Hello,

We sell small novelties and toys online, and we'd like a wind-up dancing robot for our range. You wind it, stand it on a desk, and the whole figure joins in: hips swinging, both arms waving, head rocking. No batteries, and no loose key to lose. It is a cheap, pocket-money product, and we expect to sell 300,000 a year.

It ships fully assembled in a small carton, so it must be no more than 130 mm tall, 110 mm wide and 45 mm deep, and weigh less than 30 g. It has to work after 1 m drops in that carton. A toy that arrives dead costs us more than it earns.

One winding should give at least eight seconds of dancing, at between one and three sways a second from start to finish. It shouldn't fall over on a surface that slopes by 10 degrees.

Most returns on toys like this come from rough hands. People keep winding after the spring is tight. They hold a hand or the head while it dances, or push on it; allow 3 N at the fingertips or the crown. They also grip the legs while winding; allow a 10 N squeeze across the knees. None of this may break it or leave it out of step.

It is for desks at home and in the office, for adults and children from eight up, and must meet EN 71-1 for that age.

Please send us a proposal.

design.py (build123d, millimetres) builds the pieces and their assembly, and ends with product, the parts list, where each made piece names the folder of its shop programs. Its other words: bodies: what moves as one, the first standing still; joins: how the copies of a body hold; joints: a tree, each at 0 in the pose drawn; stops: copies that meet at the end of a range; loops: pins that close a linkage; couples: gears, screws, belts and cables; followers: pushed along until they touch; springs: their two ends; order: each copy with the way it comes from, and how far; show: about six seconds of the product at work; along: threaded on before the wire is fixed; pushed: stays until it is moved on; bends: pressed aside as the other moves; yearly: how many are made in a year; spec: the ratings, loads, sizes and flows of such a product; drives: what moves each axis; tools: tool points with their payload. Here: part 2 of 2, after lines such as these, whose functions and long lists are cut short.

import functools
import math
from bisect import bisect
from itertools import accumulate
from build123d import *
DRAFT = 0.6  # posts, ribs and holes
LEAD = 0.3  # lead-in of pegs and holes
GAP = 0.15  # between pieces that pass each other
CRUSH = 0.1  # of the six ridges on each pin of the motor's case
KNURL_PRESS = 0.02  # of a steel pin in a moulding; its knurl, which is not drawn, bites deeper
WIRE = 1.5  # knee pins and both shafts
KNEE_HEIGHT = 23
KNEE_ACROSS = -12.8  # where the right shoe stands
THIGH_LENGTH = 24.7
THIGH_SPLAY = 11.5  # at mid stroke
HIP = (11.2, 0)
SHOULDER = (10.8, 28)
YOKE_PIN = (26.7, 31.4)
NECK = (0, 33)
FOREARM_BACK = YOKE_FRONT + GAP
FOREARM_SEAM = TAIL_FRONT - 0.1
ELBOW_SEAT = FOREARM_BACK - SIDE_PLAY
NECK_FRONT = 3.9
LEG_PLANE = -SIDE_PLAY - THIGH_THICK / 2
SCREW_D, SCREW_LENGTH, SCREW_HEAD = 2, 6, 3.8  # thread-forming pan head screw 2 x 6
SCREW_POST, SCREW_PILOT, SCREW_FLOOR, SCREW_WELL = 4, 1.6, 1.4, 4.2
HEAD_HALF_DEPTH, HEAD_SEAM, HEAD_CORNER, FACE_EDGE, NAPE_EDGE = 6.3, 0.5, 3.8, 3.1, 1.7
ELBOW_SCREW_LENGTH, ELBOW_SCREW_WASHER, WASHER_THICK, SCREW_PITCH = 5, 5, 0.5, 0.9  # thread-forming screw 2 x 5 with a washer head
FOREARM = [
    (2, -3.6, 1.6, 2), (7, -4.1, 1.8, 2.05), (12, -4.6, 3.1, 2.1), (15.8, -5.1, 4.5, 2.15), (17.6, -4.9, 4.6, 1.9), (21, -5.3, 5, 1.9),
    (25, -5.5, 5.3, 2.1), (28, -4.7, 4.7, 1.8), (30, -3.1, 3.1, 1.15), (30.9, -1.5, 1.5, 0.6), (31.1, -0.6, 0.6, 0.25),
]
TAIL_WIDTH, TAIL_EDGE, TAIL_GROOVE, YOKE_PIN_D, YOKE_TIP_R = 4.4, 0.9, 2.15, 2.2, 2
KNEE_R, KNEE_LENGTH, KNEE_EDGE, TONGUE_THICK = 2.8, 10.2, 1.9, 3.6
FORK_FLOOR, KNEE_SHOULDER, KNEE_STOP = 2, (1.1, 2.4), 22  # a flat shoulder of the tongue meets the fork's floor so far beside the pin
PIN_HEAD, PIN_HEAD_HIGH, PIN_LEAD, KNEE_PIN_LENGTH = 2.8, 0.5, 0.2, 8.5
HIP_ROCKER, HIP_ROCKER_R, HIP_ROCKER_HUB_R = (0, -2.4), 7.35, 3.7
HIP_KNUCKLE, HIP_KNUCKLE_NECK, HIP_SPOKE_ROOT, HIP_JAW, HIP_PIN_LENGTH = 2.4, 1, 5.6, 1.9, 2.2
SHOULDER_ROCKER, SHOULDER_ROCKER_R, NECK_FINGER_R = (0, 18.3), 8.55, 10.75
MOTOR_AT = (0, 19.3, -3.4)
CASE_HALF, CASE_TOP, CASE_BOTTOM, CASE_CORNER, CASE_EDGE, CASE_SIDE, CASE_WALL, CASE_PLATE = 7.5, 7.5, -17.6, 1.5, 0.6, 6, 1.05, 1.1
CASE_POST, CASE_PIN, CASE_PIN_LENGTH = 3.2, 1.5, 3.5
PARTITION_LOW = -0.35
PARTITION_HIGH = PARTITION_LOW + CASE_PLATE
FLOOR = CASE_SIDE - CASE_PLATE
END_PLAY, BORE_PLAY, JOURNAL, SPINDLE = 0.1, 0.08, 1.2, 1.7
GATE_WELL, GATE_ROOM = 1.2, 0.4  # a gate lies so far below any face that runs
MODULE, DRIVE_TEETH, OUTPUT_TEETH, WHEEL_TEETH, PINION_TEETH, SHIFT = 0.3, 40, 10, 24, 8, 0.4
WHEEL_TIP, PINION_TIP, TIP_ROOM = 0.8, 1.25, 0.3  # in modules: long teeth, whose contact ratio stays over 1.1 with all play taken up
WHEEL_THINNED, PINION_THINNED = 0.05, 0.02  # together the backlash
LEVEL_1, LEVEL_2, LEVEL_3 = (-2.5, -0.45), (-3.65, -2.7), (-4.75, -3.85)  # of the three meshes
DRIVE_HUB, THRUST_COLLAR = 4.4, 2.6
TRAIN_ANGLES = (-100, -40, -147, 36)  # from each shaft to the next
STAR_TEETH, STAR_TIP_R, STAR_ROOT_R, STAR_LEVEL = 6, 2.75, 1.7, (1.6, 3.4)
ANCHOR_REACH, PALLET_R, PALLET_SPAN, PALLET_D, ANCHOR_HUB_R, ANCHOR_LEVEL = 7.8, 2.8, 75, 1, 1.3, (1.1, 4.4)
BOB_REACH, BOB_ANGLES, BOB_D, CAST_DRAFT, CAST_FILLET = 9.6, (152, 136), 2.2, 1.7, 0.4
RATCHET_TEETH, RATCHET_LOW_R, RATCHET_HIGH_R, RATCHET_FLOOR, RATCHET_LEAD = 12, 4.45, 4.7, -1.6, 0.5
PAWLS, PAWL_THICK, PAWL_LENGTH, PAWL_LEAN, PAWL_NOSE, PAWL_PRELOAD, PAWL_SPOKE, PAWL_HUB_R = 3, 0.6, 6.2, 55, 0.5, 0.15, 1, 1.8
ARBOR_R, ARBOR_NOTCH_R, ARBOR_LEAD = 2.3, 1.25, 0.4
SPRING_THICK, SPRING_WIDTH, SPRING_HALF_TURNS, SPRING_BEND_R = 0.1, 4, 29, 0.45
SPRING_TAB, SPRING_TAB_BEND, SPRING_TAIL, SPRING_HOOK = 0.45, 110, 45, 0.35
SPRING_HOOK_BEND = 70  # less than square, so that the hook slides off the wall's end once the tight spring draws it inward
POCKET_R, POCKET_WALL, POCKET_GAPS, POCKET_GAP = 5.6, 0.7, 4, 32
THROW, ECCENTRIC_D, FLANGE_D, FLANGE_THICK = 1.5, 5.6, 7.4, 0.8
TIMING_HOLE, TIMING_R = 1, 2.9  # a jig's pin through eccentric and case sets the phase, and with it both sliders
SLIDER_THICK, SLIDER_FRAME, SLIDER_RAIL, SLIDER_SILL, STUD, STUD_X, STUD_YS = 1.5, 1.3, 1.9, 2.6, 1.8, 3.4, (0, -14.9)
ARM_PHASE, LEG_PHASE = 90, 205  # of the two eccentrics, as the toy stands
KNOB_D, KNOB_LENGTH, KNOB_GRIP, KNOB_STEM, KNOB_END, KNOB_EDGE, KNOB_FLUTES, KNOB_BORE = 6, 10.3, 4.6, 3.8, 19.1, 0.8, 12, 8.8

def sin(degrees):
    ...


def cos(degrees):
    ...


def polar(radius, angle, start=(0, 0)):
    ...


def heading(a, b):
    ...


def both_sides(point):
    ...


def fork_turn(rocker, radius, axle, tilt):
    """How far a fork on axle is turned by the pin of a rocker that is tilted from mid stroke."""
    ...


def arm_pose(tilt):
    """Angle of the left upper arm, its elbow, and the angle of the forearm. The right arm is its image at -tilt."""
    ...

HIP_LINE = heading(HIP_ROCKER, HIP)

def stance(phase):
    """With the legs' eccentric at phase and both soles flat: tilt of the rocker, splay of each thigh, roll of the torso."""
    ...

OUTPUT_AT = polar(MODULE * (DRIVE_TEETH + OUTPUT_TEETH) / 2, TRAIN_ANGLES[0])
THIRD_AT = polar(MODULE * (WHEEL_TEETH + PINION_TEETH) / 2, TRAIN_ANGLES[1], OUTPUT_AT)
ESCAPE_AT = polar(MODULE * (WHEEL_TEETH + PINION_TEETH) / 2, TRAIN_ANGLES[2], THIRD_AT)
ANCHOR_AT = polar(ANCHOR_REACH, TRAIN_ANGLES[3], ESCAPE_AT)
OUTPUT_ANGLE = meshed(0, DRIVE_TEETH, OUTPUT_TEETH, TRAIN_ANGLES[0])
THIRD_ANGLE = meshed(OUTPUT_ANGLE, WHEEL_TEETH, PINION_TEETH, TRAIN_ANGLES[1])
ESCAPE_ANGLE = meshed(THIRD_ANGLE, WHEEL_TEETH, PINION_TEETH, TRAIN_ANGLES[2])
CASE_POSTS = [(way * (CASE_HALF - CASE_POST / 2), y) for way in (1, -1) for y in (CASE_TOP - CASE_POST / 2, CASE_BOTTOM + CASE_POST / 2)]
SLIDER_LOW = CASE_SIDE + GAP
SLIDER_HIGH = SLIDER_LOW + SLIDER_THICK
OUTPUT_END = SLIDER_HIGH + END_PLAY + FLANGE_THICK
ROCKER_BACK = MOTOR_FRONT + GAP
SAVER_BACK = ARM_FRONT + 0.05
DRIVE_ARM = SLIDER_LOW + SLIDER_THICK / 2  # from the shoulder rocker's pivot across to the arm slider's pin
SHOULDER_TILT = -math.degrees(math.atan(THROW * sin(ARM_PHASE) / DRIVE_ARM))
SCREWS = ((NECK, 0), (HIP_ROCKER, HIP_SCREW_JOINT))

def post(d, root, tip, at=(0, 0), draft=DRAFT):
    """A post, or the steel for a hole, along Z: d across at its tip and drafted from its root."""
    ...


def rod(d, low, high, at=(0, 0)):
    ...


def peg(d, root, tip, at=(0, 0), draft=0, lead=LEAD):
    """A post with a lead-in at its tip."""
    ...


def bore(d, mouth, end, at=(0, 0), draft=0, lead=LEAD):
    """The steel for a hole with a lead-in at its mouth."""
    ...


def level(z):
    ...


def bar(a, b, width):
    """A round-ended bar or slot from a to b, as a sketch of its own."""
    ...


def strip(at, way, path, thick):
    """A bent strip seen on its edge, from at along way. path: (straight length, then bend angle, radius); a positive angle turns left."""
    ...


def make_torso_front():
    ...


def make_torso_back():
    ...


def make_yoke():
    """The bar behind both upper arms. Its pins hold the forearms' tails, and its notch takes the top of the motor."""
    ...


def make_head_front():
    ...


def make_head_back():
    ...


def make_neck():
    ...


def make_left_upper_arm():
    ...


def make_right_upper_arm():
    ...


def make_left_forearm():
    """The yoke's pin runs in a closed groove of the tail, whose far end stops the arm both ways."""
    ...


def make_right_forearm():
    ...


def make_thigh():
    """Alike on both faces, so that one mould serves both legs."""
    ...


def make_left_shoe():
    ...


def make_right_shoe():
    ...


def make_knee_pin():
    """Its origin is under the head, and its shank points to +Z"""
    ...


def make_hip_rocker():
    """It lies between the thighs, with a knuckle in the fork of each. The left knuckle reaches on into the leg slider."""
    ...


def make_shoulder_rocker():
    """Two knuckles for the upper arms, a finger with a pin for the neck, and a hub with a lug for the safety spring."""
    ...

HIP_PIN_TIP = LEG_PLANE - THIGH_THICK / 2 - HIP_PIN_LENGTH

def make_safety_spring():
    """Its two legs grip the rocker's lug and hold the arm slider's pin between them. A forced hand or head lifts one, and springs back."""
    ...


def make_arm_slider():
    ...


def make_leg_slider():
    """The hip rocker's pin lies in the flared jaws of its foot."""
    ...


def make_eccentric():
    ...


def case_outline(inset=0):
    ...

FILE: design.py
def case_half(rim, way, journals, phase):
    """A tray from its rim toward way, with a post in each corner, the bearings, a timing hole, and the two studs for a slider."""
    with BuildPart(mode=Mode.PRIVATE) as room:
        with BuildSketch(Plane((0, 0, rim))):
            add(case_outline(CASE_WALL))
        extrude(amount=way * FLOOR - rim, taper=DRAFT)
        add([post(CASE_POST, way * CASE_SIDE, rim, at) for at in CASE_POSTS], mode=Mode.SUBTRACT)
    with BuildPart(mode=Mode.PRIVATE) as tray:
        with BuildSketch(Plane((0, 0, rim))):
            add(case_outline())
        extrude(amount=way * CASE_SIDE - rim, taper=DRAFT)
        chamfer(tray.edges().group_by(Axis.Z)[-1 if way > 0 else 0], CASE_EDGE)
        add(room.part, mode=Mode.SUBTRACT)
        for d, at in ((WIRE, (0, 0)), (WIRE, OUTPUT_AT), *((JOURNAL, at) for at in journals)):
            add(bore(d + BORE_PLAY, way * FLOOR, way * CASE_SIDE, at), mode=Mode.SUBTRACT)
        add(rod(TIMING_HOLE, way * FLOOR, way * CASE_SIDE, polar(TIMING_R, phase, OUTPUT_AT)), mode=Mode.SUBTRACT)
        add([peg(STUD, way * CASE_SIDE, way * SLIDER_HIGH, (STUD_X, y)) for y in STUD_YS])
    return tray.part


def make_gear_case():
    with BuildPart() as pins:
        with BuildSketch(level(PARTITION_LOW)):
            with Locations(*CASE_POSTS):
                RegularPolygon(CASE_PIN / 2, 6)
        extrude(amount=CASE_PIN_LENGTH)
        chamfer(pins.edges().group_by(Axis.Z)[-1], PIN_LEAD)
    with BuildPart() as part:
        add([case_half(PARTITION_LOW, -1, (THIRD_AT, ESCAPE_AT), ARM_PHASE), pins.part])
    return part.part


def make_spring_case():
    """The escape wheel's bearing stands on a boss, so that the gate on that journal lies deep in its hole."""
    with BuildPart() as part:
        add(case_half(PARTITION_HIGH, 1, (ANCHOR_AT,), LEG_PHASE))
        add(rod(CASE_POST, FLOOR - GATE_ROOM, FLOOR, ESCAPE_AT))
        add(bore(JOURNAL + BORE_PLAY, FLOOR - GATE_ROOM, CASE_SIDE, ESCAPE_AT), mode=Mode.SUBTRACT)
        add([bore(CASE_PIN - CRUSH, PARTITION_HIGH, PARTITION_LOW + CASE_PIN_LENGTH + 0.3, at) for at in CASE_POSTS], mode=Mode.SUBTRACT)
    return part.part


SPRING_FIRST_R, SPRING_LAST_R = ARBOR_R + SPRING_THICK / 2, POCKET_R - SPRING_THICK / 2
SPRING_NOSE = (SPRING_FIRST_R - SPRING_BEND_R, 0)  # of the arbor, round which the inner tab is hooked
SPRING_WAY = 90 - SPRING_TAB_BEND
SPRING_START = polar(-SPRING_TAB, SPRING_WAY, polar(SPRING_BEND_R, -SPRING_TAB_BEND, SPRING_NOSE))
SPRING_HOOK_ANGLE = 180 * SPRING_HALF_TURNS + SPRING_TAIL
SPRING_HOOK_WAY = SPRING_HOOK_ANGLE + 90 - SPRING_HOOK_BEND
SPRING_END = polar(SPRING_HOOK, SPRING_HOOK_WAY, polar(SPRING_BEND_R, SPRING_HOOK_WAY + 90, polar(SPRING_LAST_R + SPRING_BEND_R, SPRING_HOOK_ANGLE)))
SPRING_MID = (PARTITION_HIGH + FLOOR) / 2
SPRING_COILS = [
    *((0, 180, SPRING_FIRST_R + (SPRING_LAST_R - SPRING_FIRST_R) * k / (SPRING_HALF_TURNS - 1)) for k in range(SPRING_HALF_TURNS)),
    (0, SPRING_TAIL, SPRING_LAST_R),
]
SPRING_PATH = [(SPRING_TAB, SPRING_TAB_BEND, SPRING_BEND_R), *SPRING_COILS, (0, -SPRING_HOOK_BEND, SPRING_BEND_R), (SPRING_HOOK, 0, 0)]


def make_partition():
    """The spring is pushed from its keeper ring into the pocket. Its outer hook bears on the end of any of the pocket's four walls."""
    top, nose, span = FLOOR - END_PLAY, SPRING_BEND_R - SPRING_THICK / 2, 360 / POCKET_GAPS - POCKET_GAP
    outer = POCKET_R + POCKET_WALL
    corner = (math.sqrt(outer**2 - nose**2), nose)
    with BuildSketch() as wall:
        with BuildLine():
            Line(polar(POCKET_R, -span), polar(outer, -span))
            RadiusArc(polar(outer, -span), corner, -outer)
            Line(corner, (POCKET_R + nose, nose))
            CenterArc((POCKET_R + nose, 0), nose, 90, 90)
            RadiusArc((POCKET_R, 0), polar(POCKET_R, -span), POCKET_R)
        make_face()
    with BuildPart() as pocket:
        with BuildSketch(level(PARTITION_HIGH)):
            with PolarLocations(0, POCKET_GAPS, SPRING_HOOK_ANGLE):
                add(wall.sketch)
        extrude(amount=top - PARTITION_HIGH, taper=DRAFT)
        add(post(2 * POCKET_R - 1, top, top - 2.5 * LEAD, draft=45), mode=Mode.SUBTRACT)
    with BuildPart() as part:
        with BuildSketch(level(PARTITION_LOW)):
            add(case_outline())
        extrude(amount=CASE_PLATE)
        for d, at in ((2 * (ARBOR_R + GAP), (0, 0)), (WIRE + 2 * GAP, OUTPUT_AT), (JOURNAL + BORE_PLAY, THIRD_AT), *((CASE_PIN + BORE_PLAY / 2, at) for at in CASE_POSTS)):
            add(bore(d, PARTITION_LOW, PARTITION_HIGH, at), mode=Mode.SUBTRACT)
        for d, at in ((JOURNAL + BORE_PLAY, ANCHOR_AT), (MODULE * (PINION_TEETH + 3.5), ESCAPE_AT)):
            add(bore(d, PARTITION_HIGH, PARTITION_LOW, at), mode=Mode.SUBTRACT)
        add(pocket.part)
    return part.part


def make_mainspring():
    """Stainless spring strip, part wound; its spiral is drawn as half circles"""
    with BuildPart() as part:
        with BuildSketch(level(SPRING_MID)):
            add(strip(SPRING_START, SPRING_WAY, SPRING_PATH, SPRING_THICK))
        extrude(amount=SPRING_WIDTH / 2, both=True)
    return part.part


def gear(teeth):
    """Involute teeth of 20 degrees, one of them on +X. Pinions are shifted out and wheels in."""
    shift, own, other, thinned = (SHIFT, PINION_TIP, WHEEL_TIP, PINION_THINNED) if teeth < WHEEL_TEETH else (-SHIFT, WHEEL_TIP, PINION_TIP, WHEEL_THINNED)
    pitch = MODULE * teeth / 2
    base, root, tip = pitch * cos(20), pitch - MODULE * (other + TIP_ROOM), pitch + MODULE * own
    thick = MODULE * (math.pi / 2 + 2 * shift * math.tan(math.radians(20))) - thinned

    def half(radius):
        roll = [math.acos(base / r) for r in (pitch, radius)]
        return math.degrees(thick / 2 / pitch + math.tan(roll[0]) - roll[0] - math.tan(roll[1]) + roll[1])

    flank = (base, base + 0.35 * (tip - base), tip)
    with BuildLine(mode=Mode.PRIVATE) as tooth:
        for way in (-1, 1):
            Line(*(polar(r, way * half(base)) for r in (root, base)))
            ThreePointArc(*(polar(r, way * half(r)) for r in flank))
        CenterArc((0, 0), tip, -half(tip), 2 * half(tip))
        CenterArc((0, 0), root, half(base), 360 / teeth - 2 * half(base))
    return Face(Wire([edge.rotate(Axis.Z, 360 * k / teeth) for k in range(teeth) for edge in tooth.edges()]))


def toothed(teeth, low, high):
    with BuildPart(mode=Mode.PRIVATE) as wheel:
        with BuildSketch(level(low)):
            add(gear(teeth))
        extrude(amount=high - low)
    return wheel.part


def journals(low, high):
    """The two ends of a shaft that lies between walls at low and high."""
    return [peg(JOURNAL, low + END_PLAY, low - CASE_PLATE + END_PLAY, lead=0.15), peg(JOURNAL, high - END_PLAY, high + CASE_PLATE - END_PLAY, lead=0.15)]


def gate_well(floor):
    """A recess in a lower face, which takes the stub of the gate on its floor."""
    return post(GATE_WELL, floor[2] - GATE_ROOM, floor[2], floor[:2], 10)


CLUTCH_LOW = RATCHET_FLOOR + END_PLAY / 2
PAWL_HEEL = (RATCHET_LOW_R + PAWL_PRELOAD, -PAWL_NOSE)  # where a pawl's outer edge meets its nose
PAWL_ROOT = polar(-PAWL_LENGTH, 90 - PAWL_LEAN, PAWL_HEEL)
DRIVE_GATE = (DRIVE_HUB / 2 - 0.45, 0, END_PLAY - FLOOR + GATE_ROOM)
CLUTCH_GATE = (*polar(PAWL_HUB_R, -PAWL_LEAN - 180 / PAWLS), CLUTCH_LOW + GATE_ROOM)
OUTPUT_GATE = (2.1, 0, LEVEL_2[0] + GATE_ROOM)


def make_drive_gear():
    """Loose on the winding shaft; the clutch lies in its ring of ratchet teeth, whose coned mouth presses the pawls in."""
    step = 360 / RATCHET_TEETH
    with BuildPart() as part:
        add([toothed(DRIVE_TEETH, *LEVEL_1), rod(DRIVE_HUB, DRIVE_GATE[2], LEVEL_1[0]), rod(THRUST_COLLAR, END_PLAY - FLOOR, LEVEL_1[0])])
        with BuildSketch(level(RATCHET_FLOOR)):
            Polygon(*(corner for k in range(RATCHET_TEETH) for corner in (polar(RATCHET_HIGH_R, k * step), polar(RATCHET_LOW_R, k * step), polar(RATCHET_LOW_R + 0.02, k * step + step / 4))), align=None)
        extrude(amount=2, mode=Mode.SUBTRACT)
        add(post(2 * RATCHET_LOW_R - 1, LEVEL_1[1], LEVEL_1[1] - RATCHET_LEAD - 0.5, draft=45), mode=Mode.SUBTRACT)
        add(bore(WIRE + BORE_PLAY, RATCHET_FLOOR, -CASE_SIDE), mode=Mode.SUBTRACT)
    return part.part


def make_clutch():
    """Three straight pawls, which push end-on and bend only to click, on the arbor that the spring's tab hooks into."""
    along, tip = 90 - PAWL_LEAN, (RATCHET_HIGH_R + PAWL_PRELOAD, -0.01)
    inner = polar(PAWL_THICK, along + 90, PAWL_HEEL)
    nose = SPRING_BEND_R - SPRING_THICK / 2
    face = polar(nose, -SPRING_TAB_BEND, SPRING_NOSE)
    with BuildSketch() as pawl:
        Polygon(PAWL_ROOT, PAWL_HEEL, tip, polar((tip[1] - inner[1]) / sin(along), along, inner), polar(PAWL_THICK, along + 90, PAWL_ROOT), align=None)
        add(bar((0, 0), polar(PAWL_SPOKE / 2, along + 90, PAWL_ROOT), PAWL_SPOKE))
        with Locations(CLUTCH_GATE[:2]):
            Circle(GATE_WELL / 2 + PAWL_SPOKE / 2)
    with BuildSketch() as notch:
        Polygon(SPRING_NOSE, face, polar((ARBOR_NOTCH_R - face[0]) / cos(SPRING_WAY), SPRING_WAY, face), (ARBOR_NOTCH_R, -ARBOR_R), (2 * ARBOR_R, -ARBOR_R), (2 * ARBOR_R, 0), align=None)
        with Locations(SPRING_NOSE):
            Circle(nose, mode=Mode.SUBTRACT)
    with BuildPart() as arbor:
        add(peg(2 * ARBOR_R, LEVEL_1[1], FLOOR - END_PLAY, lead=ARBOR_LEAD))
        extrude(notch.sketch, amount=FLOOR, both=True, mode=Mode.SUBTRACT)
    with BuildPart() as part:
        with BuildSketch(level(CLUTCH_LOW)):
            Circle(PAWL_HUB_R)
            with PolarLocations(0, PAWLS):
                add(pawl.sketch)
        extrude(amount=LEVEL_1[1] - CLUTCH_LOW)
        add(arbor.part)
        add([bore(WIRE - KNURL_PRESS, CLUTCH_LOW, FLOOR), gate_well(CLUTCH_GATE)], mode=Mode.SUBTRACT)
    return part.part


def make_output_gear():
    """Pinion and wheel in one, pressed on the output shaft."""
    with BuildPart() as part:
        add([toothed(OUTPUT_TEETH, LEVEL_2[1], LEVEL_1[1]), toothed(WHEEL_TEETH, *LEVEL_2)])
        add([bore(WIRE - KNURL_PRESS, LEVEL_2[0], LEVEL_1[1]), gate_well(OUTPUT_GATE)], mode=Mode.SUBTRACT)
    return part.part


def make_third_gear():
    with BuildPart() as part:
        add([toothed(WHEEL_TEETH, *LEVEL_3), toothed(PINION_TEETH, LEVEL_3[1], LEVEL_2[1] + END_PLAY)])
        add([rod(SPINDLE, END_PLAY - FLOOR, PARTITION_LOW - END_PLAY), *journals(-FLOOR, PARTITION_LOW)])
    return part.part


def make_escape_wheel():
    """Its long pinion reaches through the partition."""
    step = 360 / STAR_TEETH
    with BuildPart() as part:
        with BuildSketch(level(STAR_LEVEL[0])) as star:
            Polygon(*(polar((STAR_TIP_R, STAR_ROOT_R)[k % 2], k * step / 2 + TRAIN_ANGLES[3] - ESCAPE_ANGLE) for k in range(2 * STAR_TEETH)), align=None)
            fillet(star.vertices(), 0.15)
        extrude(amount=STAR_LEVEL[1] - STAR_LEVEL[0])
        add([toothed(PINION_TEETH, END_PLAY - FLOOR, STAR_LEVEL[0]), rod(SPINDLE, STAR_LEVEL[1], FLOOR - GATE_ROOM - END_PLAY), *journals(-FLOOR, FLOOR - GATE_ROOM)])
    return part.part


def make_anchor():
    """The escape wheel throws it to and fro. Zinc and a bob give it the inertia that holds the dance under 2.6 sways a second."""
    wheel = (-ANCHOR_REACH, 0)
    knee, bob = polar(PALLET_R + 0.9, PALLET_SPAN, wheel), [polar(BOB_REACH, angle) for angle in BOB_ANGLES]
    with BuildPart() as part:
        with BuildSketch(level(ANCHOR_LEVEL[1])):
            add([bar(polar(PALLET_R, PALLET_SPAN, wheel), knee, PALLET_D), bar(knee, (0, 0), PALLET_D)])
            Circle(ANCHOR_HUB_R)
            mirror(about=Plane.XZ)
            add([bar(knee, bob[0], PALLET_D), bar(*bob, BOB_D)])
            offset(amount=CAST_FILLET)
            offset(amount=-CAST_FILLET)
        extrude(amount=ANCHOR_LEVEL[0] - ANCHOR_LEVEL[1], taper=CAST_DRAFT)
        add([rod(SPINDLE + 0.1, PARTITION_HIGH + END_PLAY, FLOOR - END_PLAY), *journals(PARTITION_HIGH, FLOOR)])
    return part.part


SHAFT_ENDS = (END_PLAY - CASE_SIDE, KNOB_END - KNOB_LENGTH + KNOB_BORE)


def shaft(low, high):
    with BuildPart() as part:
        add(rod(WIRE, low, high))
        chamfer(part.edges().filter_by(GeomType.CIRCLE), PIN_LEAD)
    return part.part


def make_winding_shaft():
    return shaft(*SHAFT_ENDS)


def make_output_shaft():
    """The eccentrics are pressed on flush with its ends."""
    return shaft(-OUTPUT_END, OUTPUT_END)


def make_knob():
    """Its stem passes through the torso's side, and its grip stands 0.5 clear of the chest."""
    face, stem = KNOB_END - KNOB_GRIP, KNOB_END - KNOB_LENGTH
    with BuildPart() as part:
        add(post(KNOB_D - 0.2, face, KNOB_END, draft=1))
        fillet(part.edges().sort_by(Axis.Z)[-1], KNOB_EDGE)
        add([post(1, KNOB_END + 1, face, polar(KNOB_D / 2 + 0.15, 360 * (k + 0.5) / KNOB_FLUTES)) for k in range(KNOB_FLUTES)], mode=Mode.SUBTRACT)
        add(peg(KNOB_STEM, face, stem, draft=DRAFT))
        add(bore(WIRE - KNURL_PRESS, stem, stem + KNOB_BORE), mode=Mode.SUBTRACT)
    return part.part


def pan_screw(length, washer=0):
    with BuildPart() as part:
        with BuildSketch(Plane.XZ):
            Polygon((0, -length), (0.2, -length), (SCREW_D / 2, 1.6 - length), (SCREW_D / 2, 0), (SCREW_HEAD / 2, 0), (SCREW_HEAD / 2, 0.95), (1.3, 1.65), (0, 1.65), align=None)
        revolve()
        if washer:
            add(rod(washer, 0, WASHER_THICK))
        with BuildSketch(level(1.65)):
            Rectangle(2, 0.5)
            Rectangle(0.5, 2)
        extrude(amount=-1, mode=Mode.SUBTRACT)
    return part.part


def make_screw():
    """Thread-forming pan head screw 2 x 6"""
    return pan_screw(SCREW_LENGTH)


def make_elbow_screw():
    """Thread-forming screw 2 x 5 with a washer head"""
    return pan_screw(ELBOW_SCREW_LENGTH, ELBOW_SCREW_WASHER)


# ---------------------------------------------------------------- the toy as it stands

HIP_TILT, LEFT_SPLAY, RIGHT_SPLAY, ROLL = stance(LEG_PHASE)
RIGHT_HIP = polar(THIGH_LENGTH, 90 - RIGHT_SPLAY + ROLL, (KNEE_ACROSS, KNEE_HEIGHT))
LEFT_KNEE = polar(THIGH_LENGTH, LEFT_SPLAY - 90 + ROLL, polar(2 * HIP[0], ROLL, RIGHT_HIP))
LEFT_RISE, LEFT_ELBOW, LEFT_BEND = arm_pose(SHOULDER_TILT)
RIGHT_RISE, RIGHT_ELBOW, RIGHT_BEND = arm_pose(-SHOULDER_TILT)
RIGHT_ELBOW = both_sides(RIGHT_ELBOW)[1]
HEAD_TILT = fork_turn(SHOULDER_ROCKER, NECK_FINGER_R, NECK, SHOULDER_TILT)


def spot(at, z=0, angle=0):
    return Location((*at, z), (0, 0, angle))


TORSO_PLACE = Location(Plane.XZ) * spot(polar(HIP[0], ROLL, RIGHT_HIP), 0, ROLL)
HEAD_PLACE = TORSO_PLACE * spot(NECK, 0, HEAD_TILT)
MOTOR_PLACE = TORSO_PLACE * Location(Plane(MOTOR_AT, x_dir=(0, 0, -1), z_dir=(1, 0, 0)))
TURNED_OVER = Location((0, 0, 0), (0, 180, 0))
LEFT_SHOE_PLACE, RIGHT_SHOE_PLACE = (Location((x, -LEG_PLANE, 0)) for x in (LEFT_KNEE[0], KNEE_ACROSS))
KNEE_PIN_PLACE = Location((0, KNEE_LENGTH / 2 - PIN_HEAD_HIGH, KNEE_HEIGHT), (90, 0, 0))

if __name__ == "__main__":
    thigh, knee_pin, elbow_screw, eccentric, screw = make_thigh(), make_knee_pin(), make_elbow_screw(), make_eccentric(), make_screw()
    assembly = Compound(children=[
        RIGHT_SHOE_PLACE * make_right_shoe(),  # Right shoe-1
        LEFT_SHOE_PLACE * make_left_shoe(),  # Left shoe-1
        *[place * KNEE_PIN_PLACE * knee_pin for place in (RIGHT_SHOE_PLACE, LEFT_SHOE_PLACE)],  # Knee pin
        TORSO_PLACE * TURNED_OVER * spot(HIP, -LEG_PLANE, RIGHT_SPLAY - 90) * thigh,  # Thigh-1
        TORSO_PLACE * spot(HIP, LEG_PLANE, LEFT_SPLAY - 90) * thigh,  # Thigh-2
        TORSO_PLACE * make_torso_front(),  # Torso front-1
        TORSO_PLACE * make_torso_back(),  # Torso back-1
        TORSO_PLACE * make_yoke(),  # Yoke-1
        HEAD_PLACE * make_neck(),  # Neck-1
        HEAD_PLACE * spot((0, 0), HEAD_SEAM) * make_head_front(),  # Head front-1
        HEAD_PLACE * spot((0, 0), HEAD_SEAM) * TURNED_OVER * make_head_back(),  # Head back-1
        TORSO_PLACE * spot(both_sides(SHOULDER)[1], 0, -RIGHT_RISE) * make_right_upper_arm(),  # Right upper arm-1
        TORSO_PLACE * spot(SHOULDER, 0, LEFT_RISE) * make_left_upper_arm(),  # Left upper arm-1
        TORSO_PLACE * spot(RIGHT_ELBOW, 0, -RIGHT_BEND) * make_right_forearm(),  # Right forearm-1
        TORSO_PLACE * spot(LEFT_ELBOW, 0, LEFT_BEND) * make_left_forearm(),  # Left forearm-1
        *[TORSO_PLACE * spot(at, ELBOW_SEAT) * TURNED_OVER * elbow_screw for at in (RIGHT_ELBOW, LEFT_ELBOW)],  # Elbow screw
        TORSO_PLACE * spot(HIP_ROCKER, 0, HIP_TILT) * make_hip_rocker(),  # Hip rocker-1
        TORSO_PLACE * spot(SHOULDER_ROCKER, 0, SHOULDER_TILT) * make_shoulder_rocker(),  # Shoulder rocker-1
        TORSO_PLACE * spot(SHOULDER_ROCKER, 0, SHOULDER_TILT) * make_safety_spring(),  # Safety spring-1
        MOTOR_PLACE * spot((0, THROW * sin(LEG_PHASE)), SLIDER_LOW) * make_leg_slider(),  # Leg slider-1
        MOTOR_PLACE * spot((0, THROW * sin(ARM_PHASE)), -SLIDER_HIGH) * make_arm_slider(),  # Arm slider-1
        MOTOR_PLACE * spot(OUTPUT_AT, 0, LEG_PHASE) * eccentric,  # Eccentric-1
        MOTOR_PLACE * spot(OUTPUT_AT, 0, ARM_PHASE + 180) * TURNED_OVER * eccentric,  # Eccentric-2
        MOTOR_PLACE * make_gear_case(),  # Gear case-1
        MOTOR_PLACE * make_partition(),  # Partition-1
        MOTOR_PLACE * make_spring_case(),  # Spring case-1
        MOTOR_PLACE * make_mainspring(),  # Mainspring-1
        MOTOR_PLACE * make_winding_shaft(),  # Winding shaft-1
        MOTOR_PLACE * make_clutch(),  # Clutch-1
        MOTOR_PLACE * make_knob(),  # Knob-1
        MOTOR_PLACE * make_drive_gear(),  # Drive gear-1
        MOTOR_PLACE * spot(OUTPUT_AT, 0, OUTPUT_ANGLE) * make_output_gear(),  # Output gear-1
        MOTOR_PLACE * spot(OUTPUT_AT) * make_output_shaft(),  # Output shaft-1
        MOTOR_PLACE * spot(THIRD_AT, 0, THIRD_ANGLE) * make_third_gear(),  # Third gear-1
        MOTOR_PLACE * spot(ESCAPE_AT, 0, ESCAPE_ANGLE) * make_escape_wheel(),  # Escape wheel-1
        MOTOR_PLACE * spot(ANCHOR_AT, 0, TRAIN_ANGLES[3]) * make_anchor(),  # Anchor-1
        *[TORSO_PLACE * spot(at, tip - SCREW_FLOOR) * TURNED_OVER * screw for at, tip in SCREWS],  # Screw
    ])


def world(place, at, z=0):
    return list((place * spot(at, z)).position)


def joint(name, on, moves, at, axis, kind="hinge", **more):
    return {"name": name, "type": kind, "on": on, "moves": moves, "at": at, "axis": axis, **more}


def limb(name, on, moves, at, z, **more):
    return joint(name, on, moves, world(TORSO_PLACE, at, z), FORWARD, **more)


def arbor(name, at, z, on="torso", **more):
    return joint(name, on, name, world(MOTOR_PLACE, at, z), LEFTWARD, **more)


def in_plane(angle):
    """A direction in the torso's front view."""
    return [cos(angle + ROLL), 0, sin(angle + ROLL)]


def pin_in_slot(slotted, pinned, at, z, angle):
    return {"between": [slotted, pinned], "type": "slot", "at": world(TORSO_PLACE, at, z), "axis": FORWARD, "along": in_plane(angle)}


def knees(phase):
    """How far both knees have given, from the pose as drawn, when the legs' eccentric has turned to phase."""
    _, left, right, roll = stance(phase)
    return {"right knee": roll - right - (ROLL - RIGHT_SPLAY), "left knee": LEFT_SPLAY + ROLL - left - roll}


FORWARD, LEFTWARD, UPWARD = [0, -1, 0], in_plane(0), in_plane(90)
STEP_UP = DRIVE_TEETH / OUTPUT_TEETH
RIGHT_KNEE_MID, LEFT_KNEE_MID = RIGHT_SPLAY - ROLL - THIGH_SPLAY, LEFT_SPLAY + ROLL - THIGH_SPLAY
HIP_PINS = [polar(HIP_ROCKER_R, angle + HIP_TILT, HIP_ROCKER) for angle in (HIP_LINE, 180 - HIP_LINE)]
KNUCKLES = [polar(SHOULDER_ROCKER_R, heading(SHOULDER_ROCKER, at) + SHOULDER_TILT, SHOULDER_ROCKER) for at in both_sides(SHOULDER)]
FINGER_PIN = polar(NECK_FINGER_R, 90 + SHOULDER_TILT, SHOULDER_ROCKER)
SWAYS, BEATS, SWAY_SECONDS = 7, 16, 0.52

BLUE = {"material": "ABS", "finish": "#1247b8 plastic"}
WHITE = {"material": "ABS", "finish": "white plastic"}
ACETAL = {"material": "acetal (POM)", "finish": "white plastic"}
NYLON = {"material": "PA6", "finish": "white plastic"}  # so that no acetal runs on acetal
STRIP = {"material": "stainless spring steel 301", "finish": "stainless steel", "flexible": True}
STEEL = {"material": "cold-heading steel C10C", "finish": "nickel steel"}
MADE = {
    **dict.fromkeys(["Torso front", "Torso back", "Yoke", "Head front", "Head back", "Neck", "Thigh"], BLUE),
    **dict.fromkeys([f"{side} {name}" for side in ("Left", "Right") for name in ("upper arm", "forearm", "shoe")], BLUE),
    **dict.fromkeys(["Knob", "Gear case", "Spring case"], WHITE),
    **dict.fromkeys(["Hip rocker", "Shoulder rocker", "Eccentric", "Drive gear", "Third gear"], ACETAL),
    **dict.fromkeys(["Leg slider", "Arm slider", "Partition", "Output gear", "Escape wheel"], NYLON),
    "Anchor": {"material": "zinc", "finish": "zinc"},
    **dict.fromkeys(["Knee pin", "Winding shaft", "Output shaft"], STEEL),
    "Clutch": {**NYLON, "flexible": True},  # only its three pawls bend: their tips by 0.15 at rest and 0.4 at a click, which strains them 1.6 %
    **dict.fromkeys(["Mainspring", "Safety spring"], STRIP),
}
BOUGHT = {
    "Screw": {"bought": "TAPPING 2x6"},
    "Elbow screw": {
        "bought": "thread-forming screw 2 x 5, washer head 5, cross recess", "material": "steel", "finish": "zinc steel", "grams": 0.25,
        "threads": [{"male": True, "d": SCREW_D, "pitch": -SCREW_PITCH, "from": [0, 0, 0], "to": [0, 0, -ELBOW_SCREW_LENGTH]}],
    },
}
BACKWARD, RIGHTWARD = [0, 1, 0], in_plane(180)

product = {
    "name": "Wind-up dancing robot",
    "yearly": 300000,
    "pieces": {**{name: {"folder": name.lower().replace(" ", "_"), **kind} for name, kind in MADE.items()}, **BOUGHT},

    "bodies": {
        "right shoe": ["Right shoe-1", "Knee pin-1"],
        "right thigh": ["Thigh-1"],
        "torso": ["Torso front-1", "Torso back-1", "Yoke-1", "Gear case-1", "Partition-1", "Spring case-1", "Mainspring-1", "Screw-1", "Screw-2"],
        "left thigh": ["Thigh-2"],
        "left shoe": ["Left shoe-1", "Knee pin-2"],
        "head": ["Neck-1", "Head front-1", "Head back-1"],
        "right upper arm": ["Right upper arm-1", "Elbow screw-1"],
        "left upper arm": ["Left upper arm-1", "Elbow screw-2"],
        "right forearm": ["Right forearm-1"],
        "left forearm": ["Left forearm-1"],
        "hip rocker": ["Hip rocker-1"],
        "shoulder rocker": ["Shoulder rocker-1", "Safety spring-1"],
        "leg slider": ["Leg slider-1"],
        "arm slider": ["Arm slider-1"],
        "knob": ["Winding shaft-1", "Clutch-1", "Knob-1"],
        "drive gear": ["Drive gear-1"],
        "output shaft": ["Output shaft-1", "Output gear-1", "Eccentric-1", "Eccentric-2"],
        "third gear": ["Third gear-1"],
        "escape wheel": ["Escape wheel-1"],
        "anchor": ["Anchor-1"],
    },
    "joins": [
        ["Knee pin-1", "Right shoe-1", "press"], ["Knee pin-2", "Left shoe-1", "press"],
        ["Safety spring-1", "Shoulder rocker-1", "clamp"],
        ["Head front-1", "Head back-1", "glue"], ["Neck-1", "Head front-1", "glue"],  # solvent cement
        ["Gear case-1", "Spring case-1", "press"],
        ["Clutch-1", "Winding shaft-1", "press"], ["Knob-1", "Winding shaft-1", "press"],
        ["Output gear-1", "Output shaft-1", "press"], ["Eccentric-1", "Output shaft-1", "press"], ["Eccentric-2", "Output shaft-1", "press"],
    ],
    # The linkage bounds the joints that list no range. To each side: hips 19.8, shoulders 16.4, neck 28.6 degrees, sliders 1.5; elbows 78 in all
    # The knees are free pins: the toy's weight keeps the soles flat, and only when it is lifted do they reach their stops
    "joints": [
        joint("right knee", "right shoe", "right thigh", world(RIGHT_SHOE_PLACE, (0, 0), KNEE_HEIGHT), FORWARD, range=[RIGHT_KNEE_MID - KNEE_STOP, RIGHT_KNEE_MID + KNEE_STOP], holds_by="load", lifted=True),
        limb("right hip", "right thigh", "torso", both_sides(HIP)[1], LEG_PLANE),
        limb("left hip", "torso", "left thigh", HIP, LEG_PLANE),
        joint("left knee", "left thigh", "left shoe", world(LEFT_SHOE_PLACE, (0, 0), KNEE_HEIGHT), FORWARD, range=[LEFT_KNEE_MID - KNEE_STOP, LEFT_KNEE_MID + KNEE_STOP], holds_by="load", lifted=True),
        limb("neck", "torso", "head", NECK, NECK_FRONT / 2),
        limb("right shoulder", "torso", "right upper arm", both_sides(SHOULDER)[1], ROCKER_BACK),
        limb("left shoulder", "torso", "left upper arm", SHOULDER, ROCKER_BACK),
        limb("right elbow", "right upper arm", "right forearm", RIGHT_ELBOW, FOREARM_BACK + 1),
        limb("left elbow", "left upper arm", "left forearm", LEFT_ELBOW, FOREARM_BACK + 1),
        limb("hip rocker", "torso", "hip rocker", HIP_ROCKER, LEG_PLANE),
        limb("shoulder rocker", "torso", "shoulder rocker", SHOULDER_ROCKER, ROCKER_BACK + 1),
        joint("leg slider", "torso", "leg slider", world(MOTOR_PLACE, (STUD_X, 0), SLIDER_HIGH - SLIDER_THICK / 2), UPWARD, "slide"),
        joint("arm slider", "torso", "arm slider", world(MOTOR_PLACE, (STUD_X, 0), SLIDER_THICK / 2 - SLIDER_HIGH), UPWARD, "slide"),
        arbor("drive gear", (0, 0), LEVEL_1[0]),
        arbor("knob", (0, 0), LEVEL_1[0], "drive gear", holds_by=["Clutch-1", "Drive gear-1"]),  # a ratchet: it turns backward only, 5.4 turns until the spring is tight and its hook slips
        arbor("output shaft", OUTPUT_AT, 0),
        arbor("third gear", THIRD_AT, LEVEL_2[0]),
        arbor("escape wheel", ESCAPE_AT, 0),
        arbor("anchor", ANCHOR_AT, SPRING_MID),
    ],
    # The motor is the mainspring, with no controller: peak and speed are those at full wind, rated at two thirds; it stops at about 0.0035, after 17 sways
    "drives": [{"joint": "drive gear", "by": ["Gear case-1", "Drive gear-1"], "rated": 0.006, "peak": 0.009, "speed": 200}],
    "tools": [  # the tips of the mittens, which carry nothing
        {"on": "Right forearm-1", "at": world(TORSO_PLACE, polar(FOREARM[-1][0], 180 - RIGHT_BEND, RIGHT_ELBOW), FOREARM_SEAM), "payload_kg": 0},
        {"on": "Left forearm-1", "at": world(TORSO_PLACE, polar(FOREARM[-1][0], LEFT_BEND, LEFT_ELBOW), FOREARM_SEAM), "payload_kg": 0},
    ],
    "stops": [
        {"joint": f"{side.lower()} knee", "at": mid + way * KNEE_STOP, "between": [thigh_copy, f"{side} shoe-1"]}
        for side, thigh_copy, mid in (("Right", "Thigh-1", RIGHT_KNEE_MID), ("Left", "Thigh-2", LEFT_KNEE_MID)) for way in (-1, 1)
    ],
    "couples": [
        {"follows": "output shaft", "drive": "drive gear", "ratio": -STEP_UP, "between": ["Output gear-1", "Drive gear-1"]},
        {"follows": "third gear", "drive": "output shaft", "ratio": -WHEEL_TEETH / PINION_TEETH, "between": ["Third gear-1", "Output gear-1"]},
        {"follows": "escape wheel", "drive": "third gear", "ratio": -WHEEL_TEETH / PINION_TEETH, "between": ["Escape wheel-1", "Third gear-1"]},
    ],
    "followers": [{"joint": "anchor", "between": ["Anchor-1", "Escape wheel-1"], "pushed": True}],
    "loops": [
        *({"between": [name, "output shaft"], "type": "slot", "at": world(MOTOR_PLACE, polar(THROW, phase, OUTPUT_AT), way * (SLIDER_LOW + SLIDER_THICK / 2)), "axis": LEFTWARD, "along": FORWARD}
          for name, phase, way in (("leg slider", LEG_PHASE, 1), ("arm slider", ARM_PHASE, -1))),
        pin_in_slot("leg slider", "hip rocker", HIP_PINS[0], HIP_PIN_TIP + HIP_PIN_LENGTH / 2, 0),
        pin_in_slot("left thigh", "hip rocker", HIP_PINS[0], LEG_PLANE, heading(HIP, HIP_PINS[0])),
        pin_in_slot("right thigh", "hip rocker", HIP_PINS[1], LEG_PLANE, heading(both_sides(HIP)[1], HIP_PINS[1])),
        pin_in_slot("shoulder rocker", "arm slider", (-DRIVE_ARM, SHOULDER_ROCKER[1] + THROW * sin(ARM_PHASE)), SAVER_BACK + LEAD, SHOULDER_TILT),
        pin_in_slot("left upper arm", "shoulder rocker", KNUCKLES[0], ROCKER_BACK + 1, heading(SHOULDER, KNUCKLES[0])),
        pin_in_slot("right upper arm", "shoulder rocker", KNUCKLES[1], ROCKER_BACK + 1, heading(both_sides(SHOULDER)[1], KNUCKLES[1])),
        pin_in_slot("head", "shoulder rocker", FINGER_PIN, NECK_FRONT - 0.7, heading(NECK, FINGER_PIN)),
        pin_in_slot("left forearm", "torso", YOKE_PIN, FOREARM_BACK + TAIL_GROOVE / 2, heading(LEFT_ELBOW, YOKE_PIN)),
        pin_in_slot("right forearm", "torso", both_sides(YOKE_PIN)[1], FOREARM_BACK + TAIL_GROOVE / 2, heading(RIGHT_ELBOW, both_sides(YOKE_PIN)[1])),
    ],
    "bends": [["Clutch-1", "Drive gear-1"]],
    "springs": [{"copy": "Mainspring-1", "from": ["torso", world(MOTOR_PLACE, SPRING_END, SPRING_MID)], "to": ["knob", world(MOTOR_PLACE, SPRING_START, SPRING_MID)]}],
    # A nest holds limbs and head, and with them both rockers, in the pose as drawn; the slack motor keeps the phase that its timing holes gave it.
    "order": [
        {"group": "arbor", "steps": [{"put": ["Winding shaft-1"]}, {"put": ["Clutch-1"], "from": RIGHTWARD, "travel": 12}]},
        {"group": "output", "steps": [{"put": ["Output shaft-1"]}, {"put": ["Output gear-1"], "from": RIGHTWARD, "travel": 12}]},
        {"group": "rocker", "steps": [{"put": ["Shoulder rocker-1"]}, {"put": ["Safety spring-1"], "from": FORWARD, "travel": 5}]},
        {"group": "motor", "steps": [
            {"put": ["Gear case-1"]},
            *({"put": [copy], "from": LEFTWARD, "travel": 18} for copy in ("Third gear-1", "@output", "Drive gear-1", "@arbor")),
            *({"put": [copy], "from": LEFTWARD, "travel": 25} for copy in ("Partition-1", "Escape wheel-1", "Anchor-1", "Mainspring-1", "Spring case-1", "Leg slider-1", "Eccentric-1", "Knob-1")),
            *({"put": [copy], "from": RIGHTWARD, "travel": 8} for copy in ("Arm slider-1", "Eccentric-2")),
        ]},
        {"group": "head", "steps": [{"put": ["Head front-1"]}, *({"put": [copy], "from": BACKWARD, "travel": 12} for copy in ("Neck-1", "Head back-1"))]},
        *({"group": f"{side.lower()} arm", "steps": [{"put": [f"{side} upper arm-1"]}, *({"put": [copy], "from": BACKWARD, "travel": 10} for copy in (f"{side} forearm-1", f"Elbow screw-{k}"))]}
          for k, side in enumerate(("Right", "Left"), 1)),
        *({"group": f"{side.lower()} leg", "steps": [{"put": [f"{side} shoe-1"]}, {"put": [f"Thigh-{k}"], "from": [0, 0, 1], "travel": 10}, {"put": [f"Knee pin-{k}"], "from": BACKWARD, "travel": 12}]}
          for k, side in enumerate(("Right", "Left"), 1)),
        {"put": ["Torso front-1"]},
        *({"put": [copy], "from": BACKWARD, "travel": 35} for copy in ("Hip rocker-1", "@rocker", "@right arm", "@left arm", "@head", "@right leg", "@left leg", "@motor", "Yoke-1", "Torso back-1")),
        {"put": ["Screw-1", "Screw-2"], "from": BACKWARD, "travel": 20},
    ],
    "show": [
        {"move": {"knob": -540}, "seconds": 2},
        *({"move": {"drive gear": 360 * k / BEATS / STEP_UP, **knees(LEG_PHASE - 360 * k / BEATS)}, "seconds": SWAY_SECONDS / BEATS, "steady": True} for k in range(1, SWAYS * BEATS + 1)),
    ],
    "spec": {"grams": 25, "size": [None, None, 115]},
}
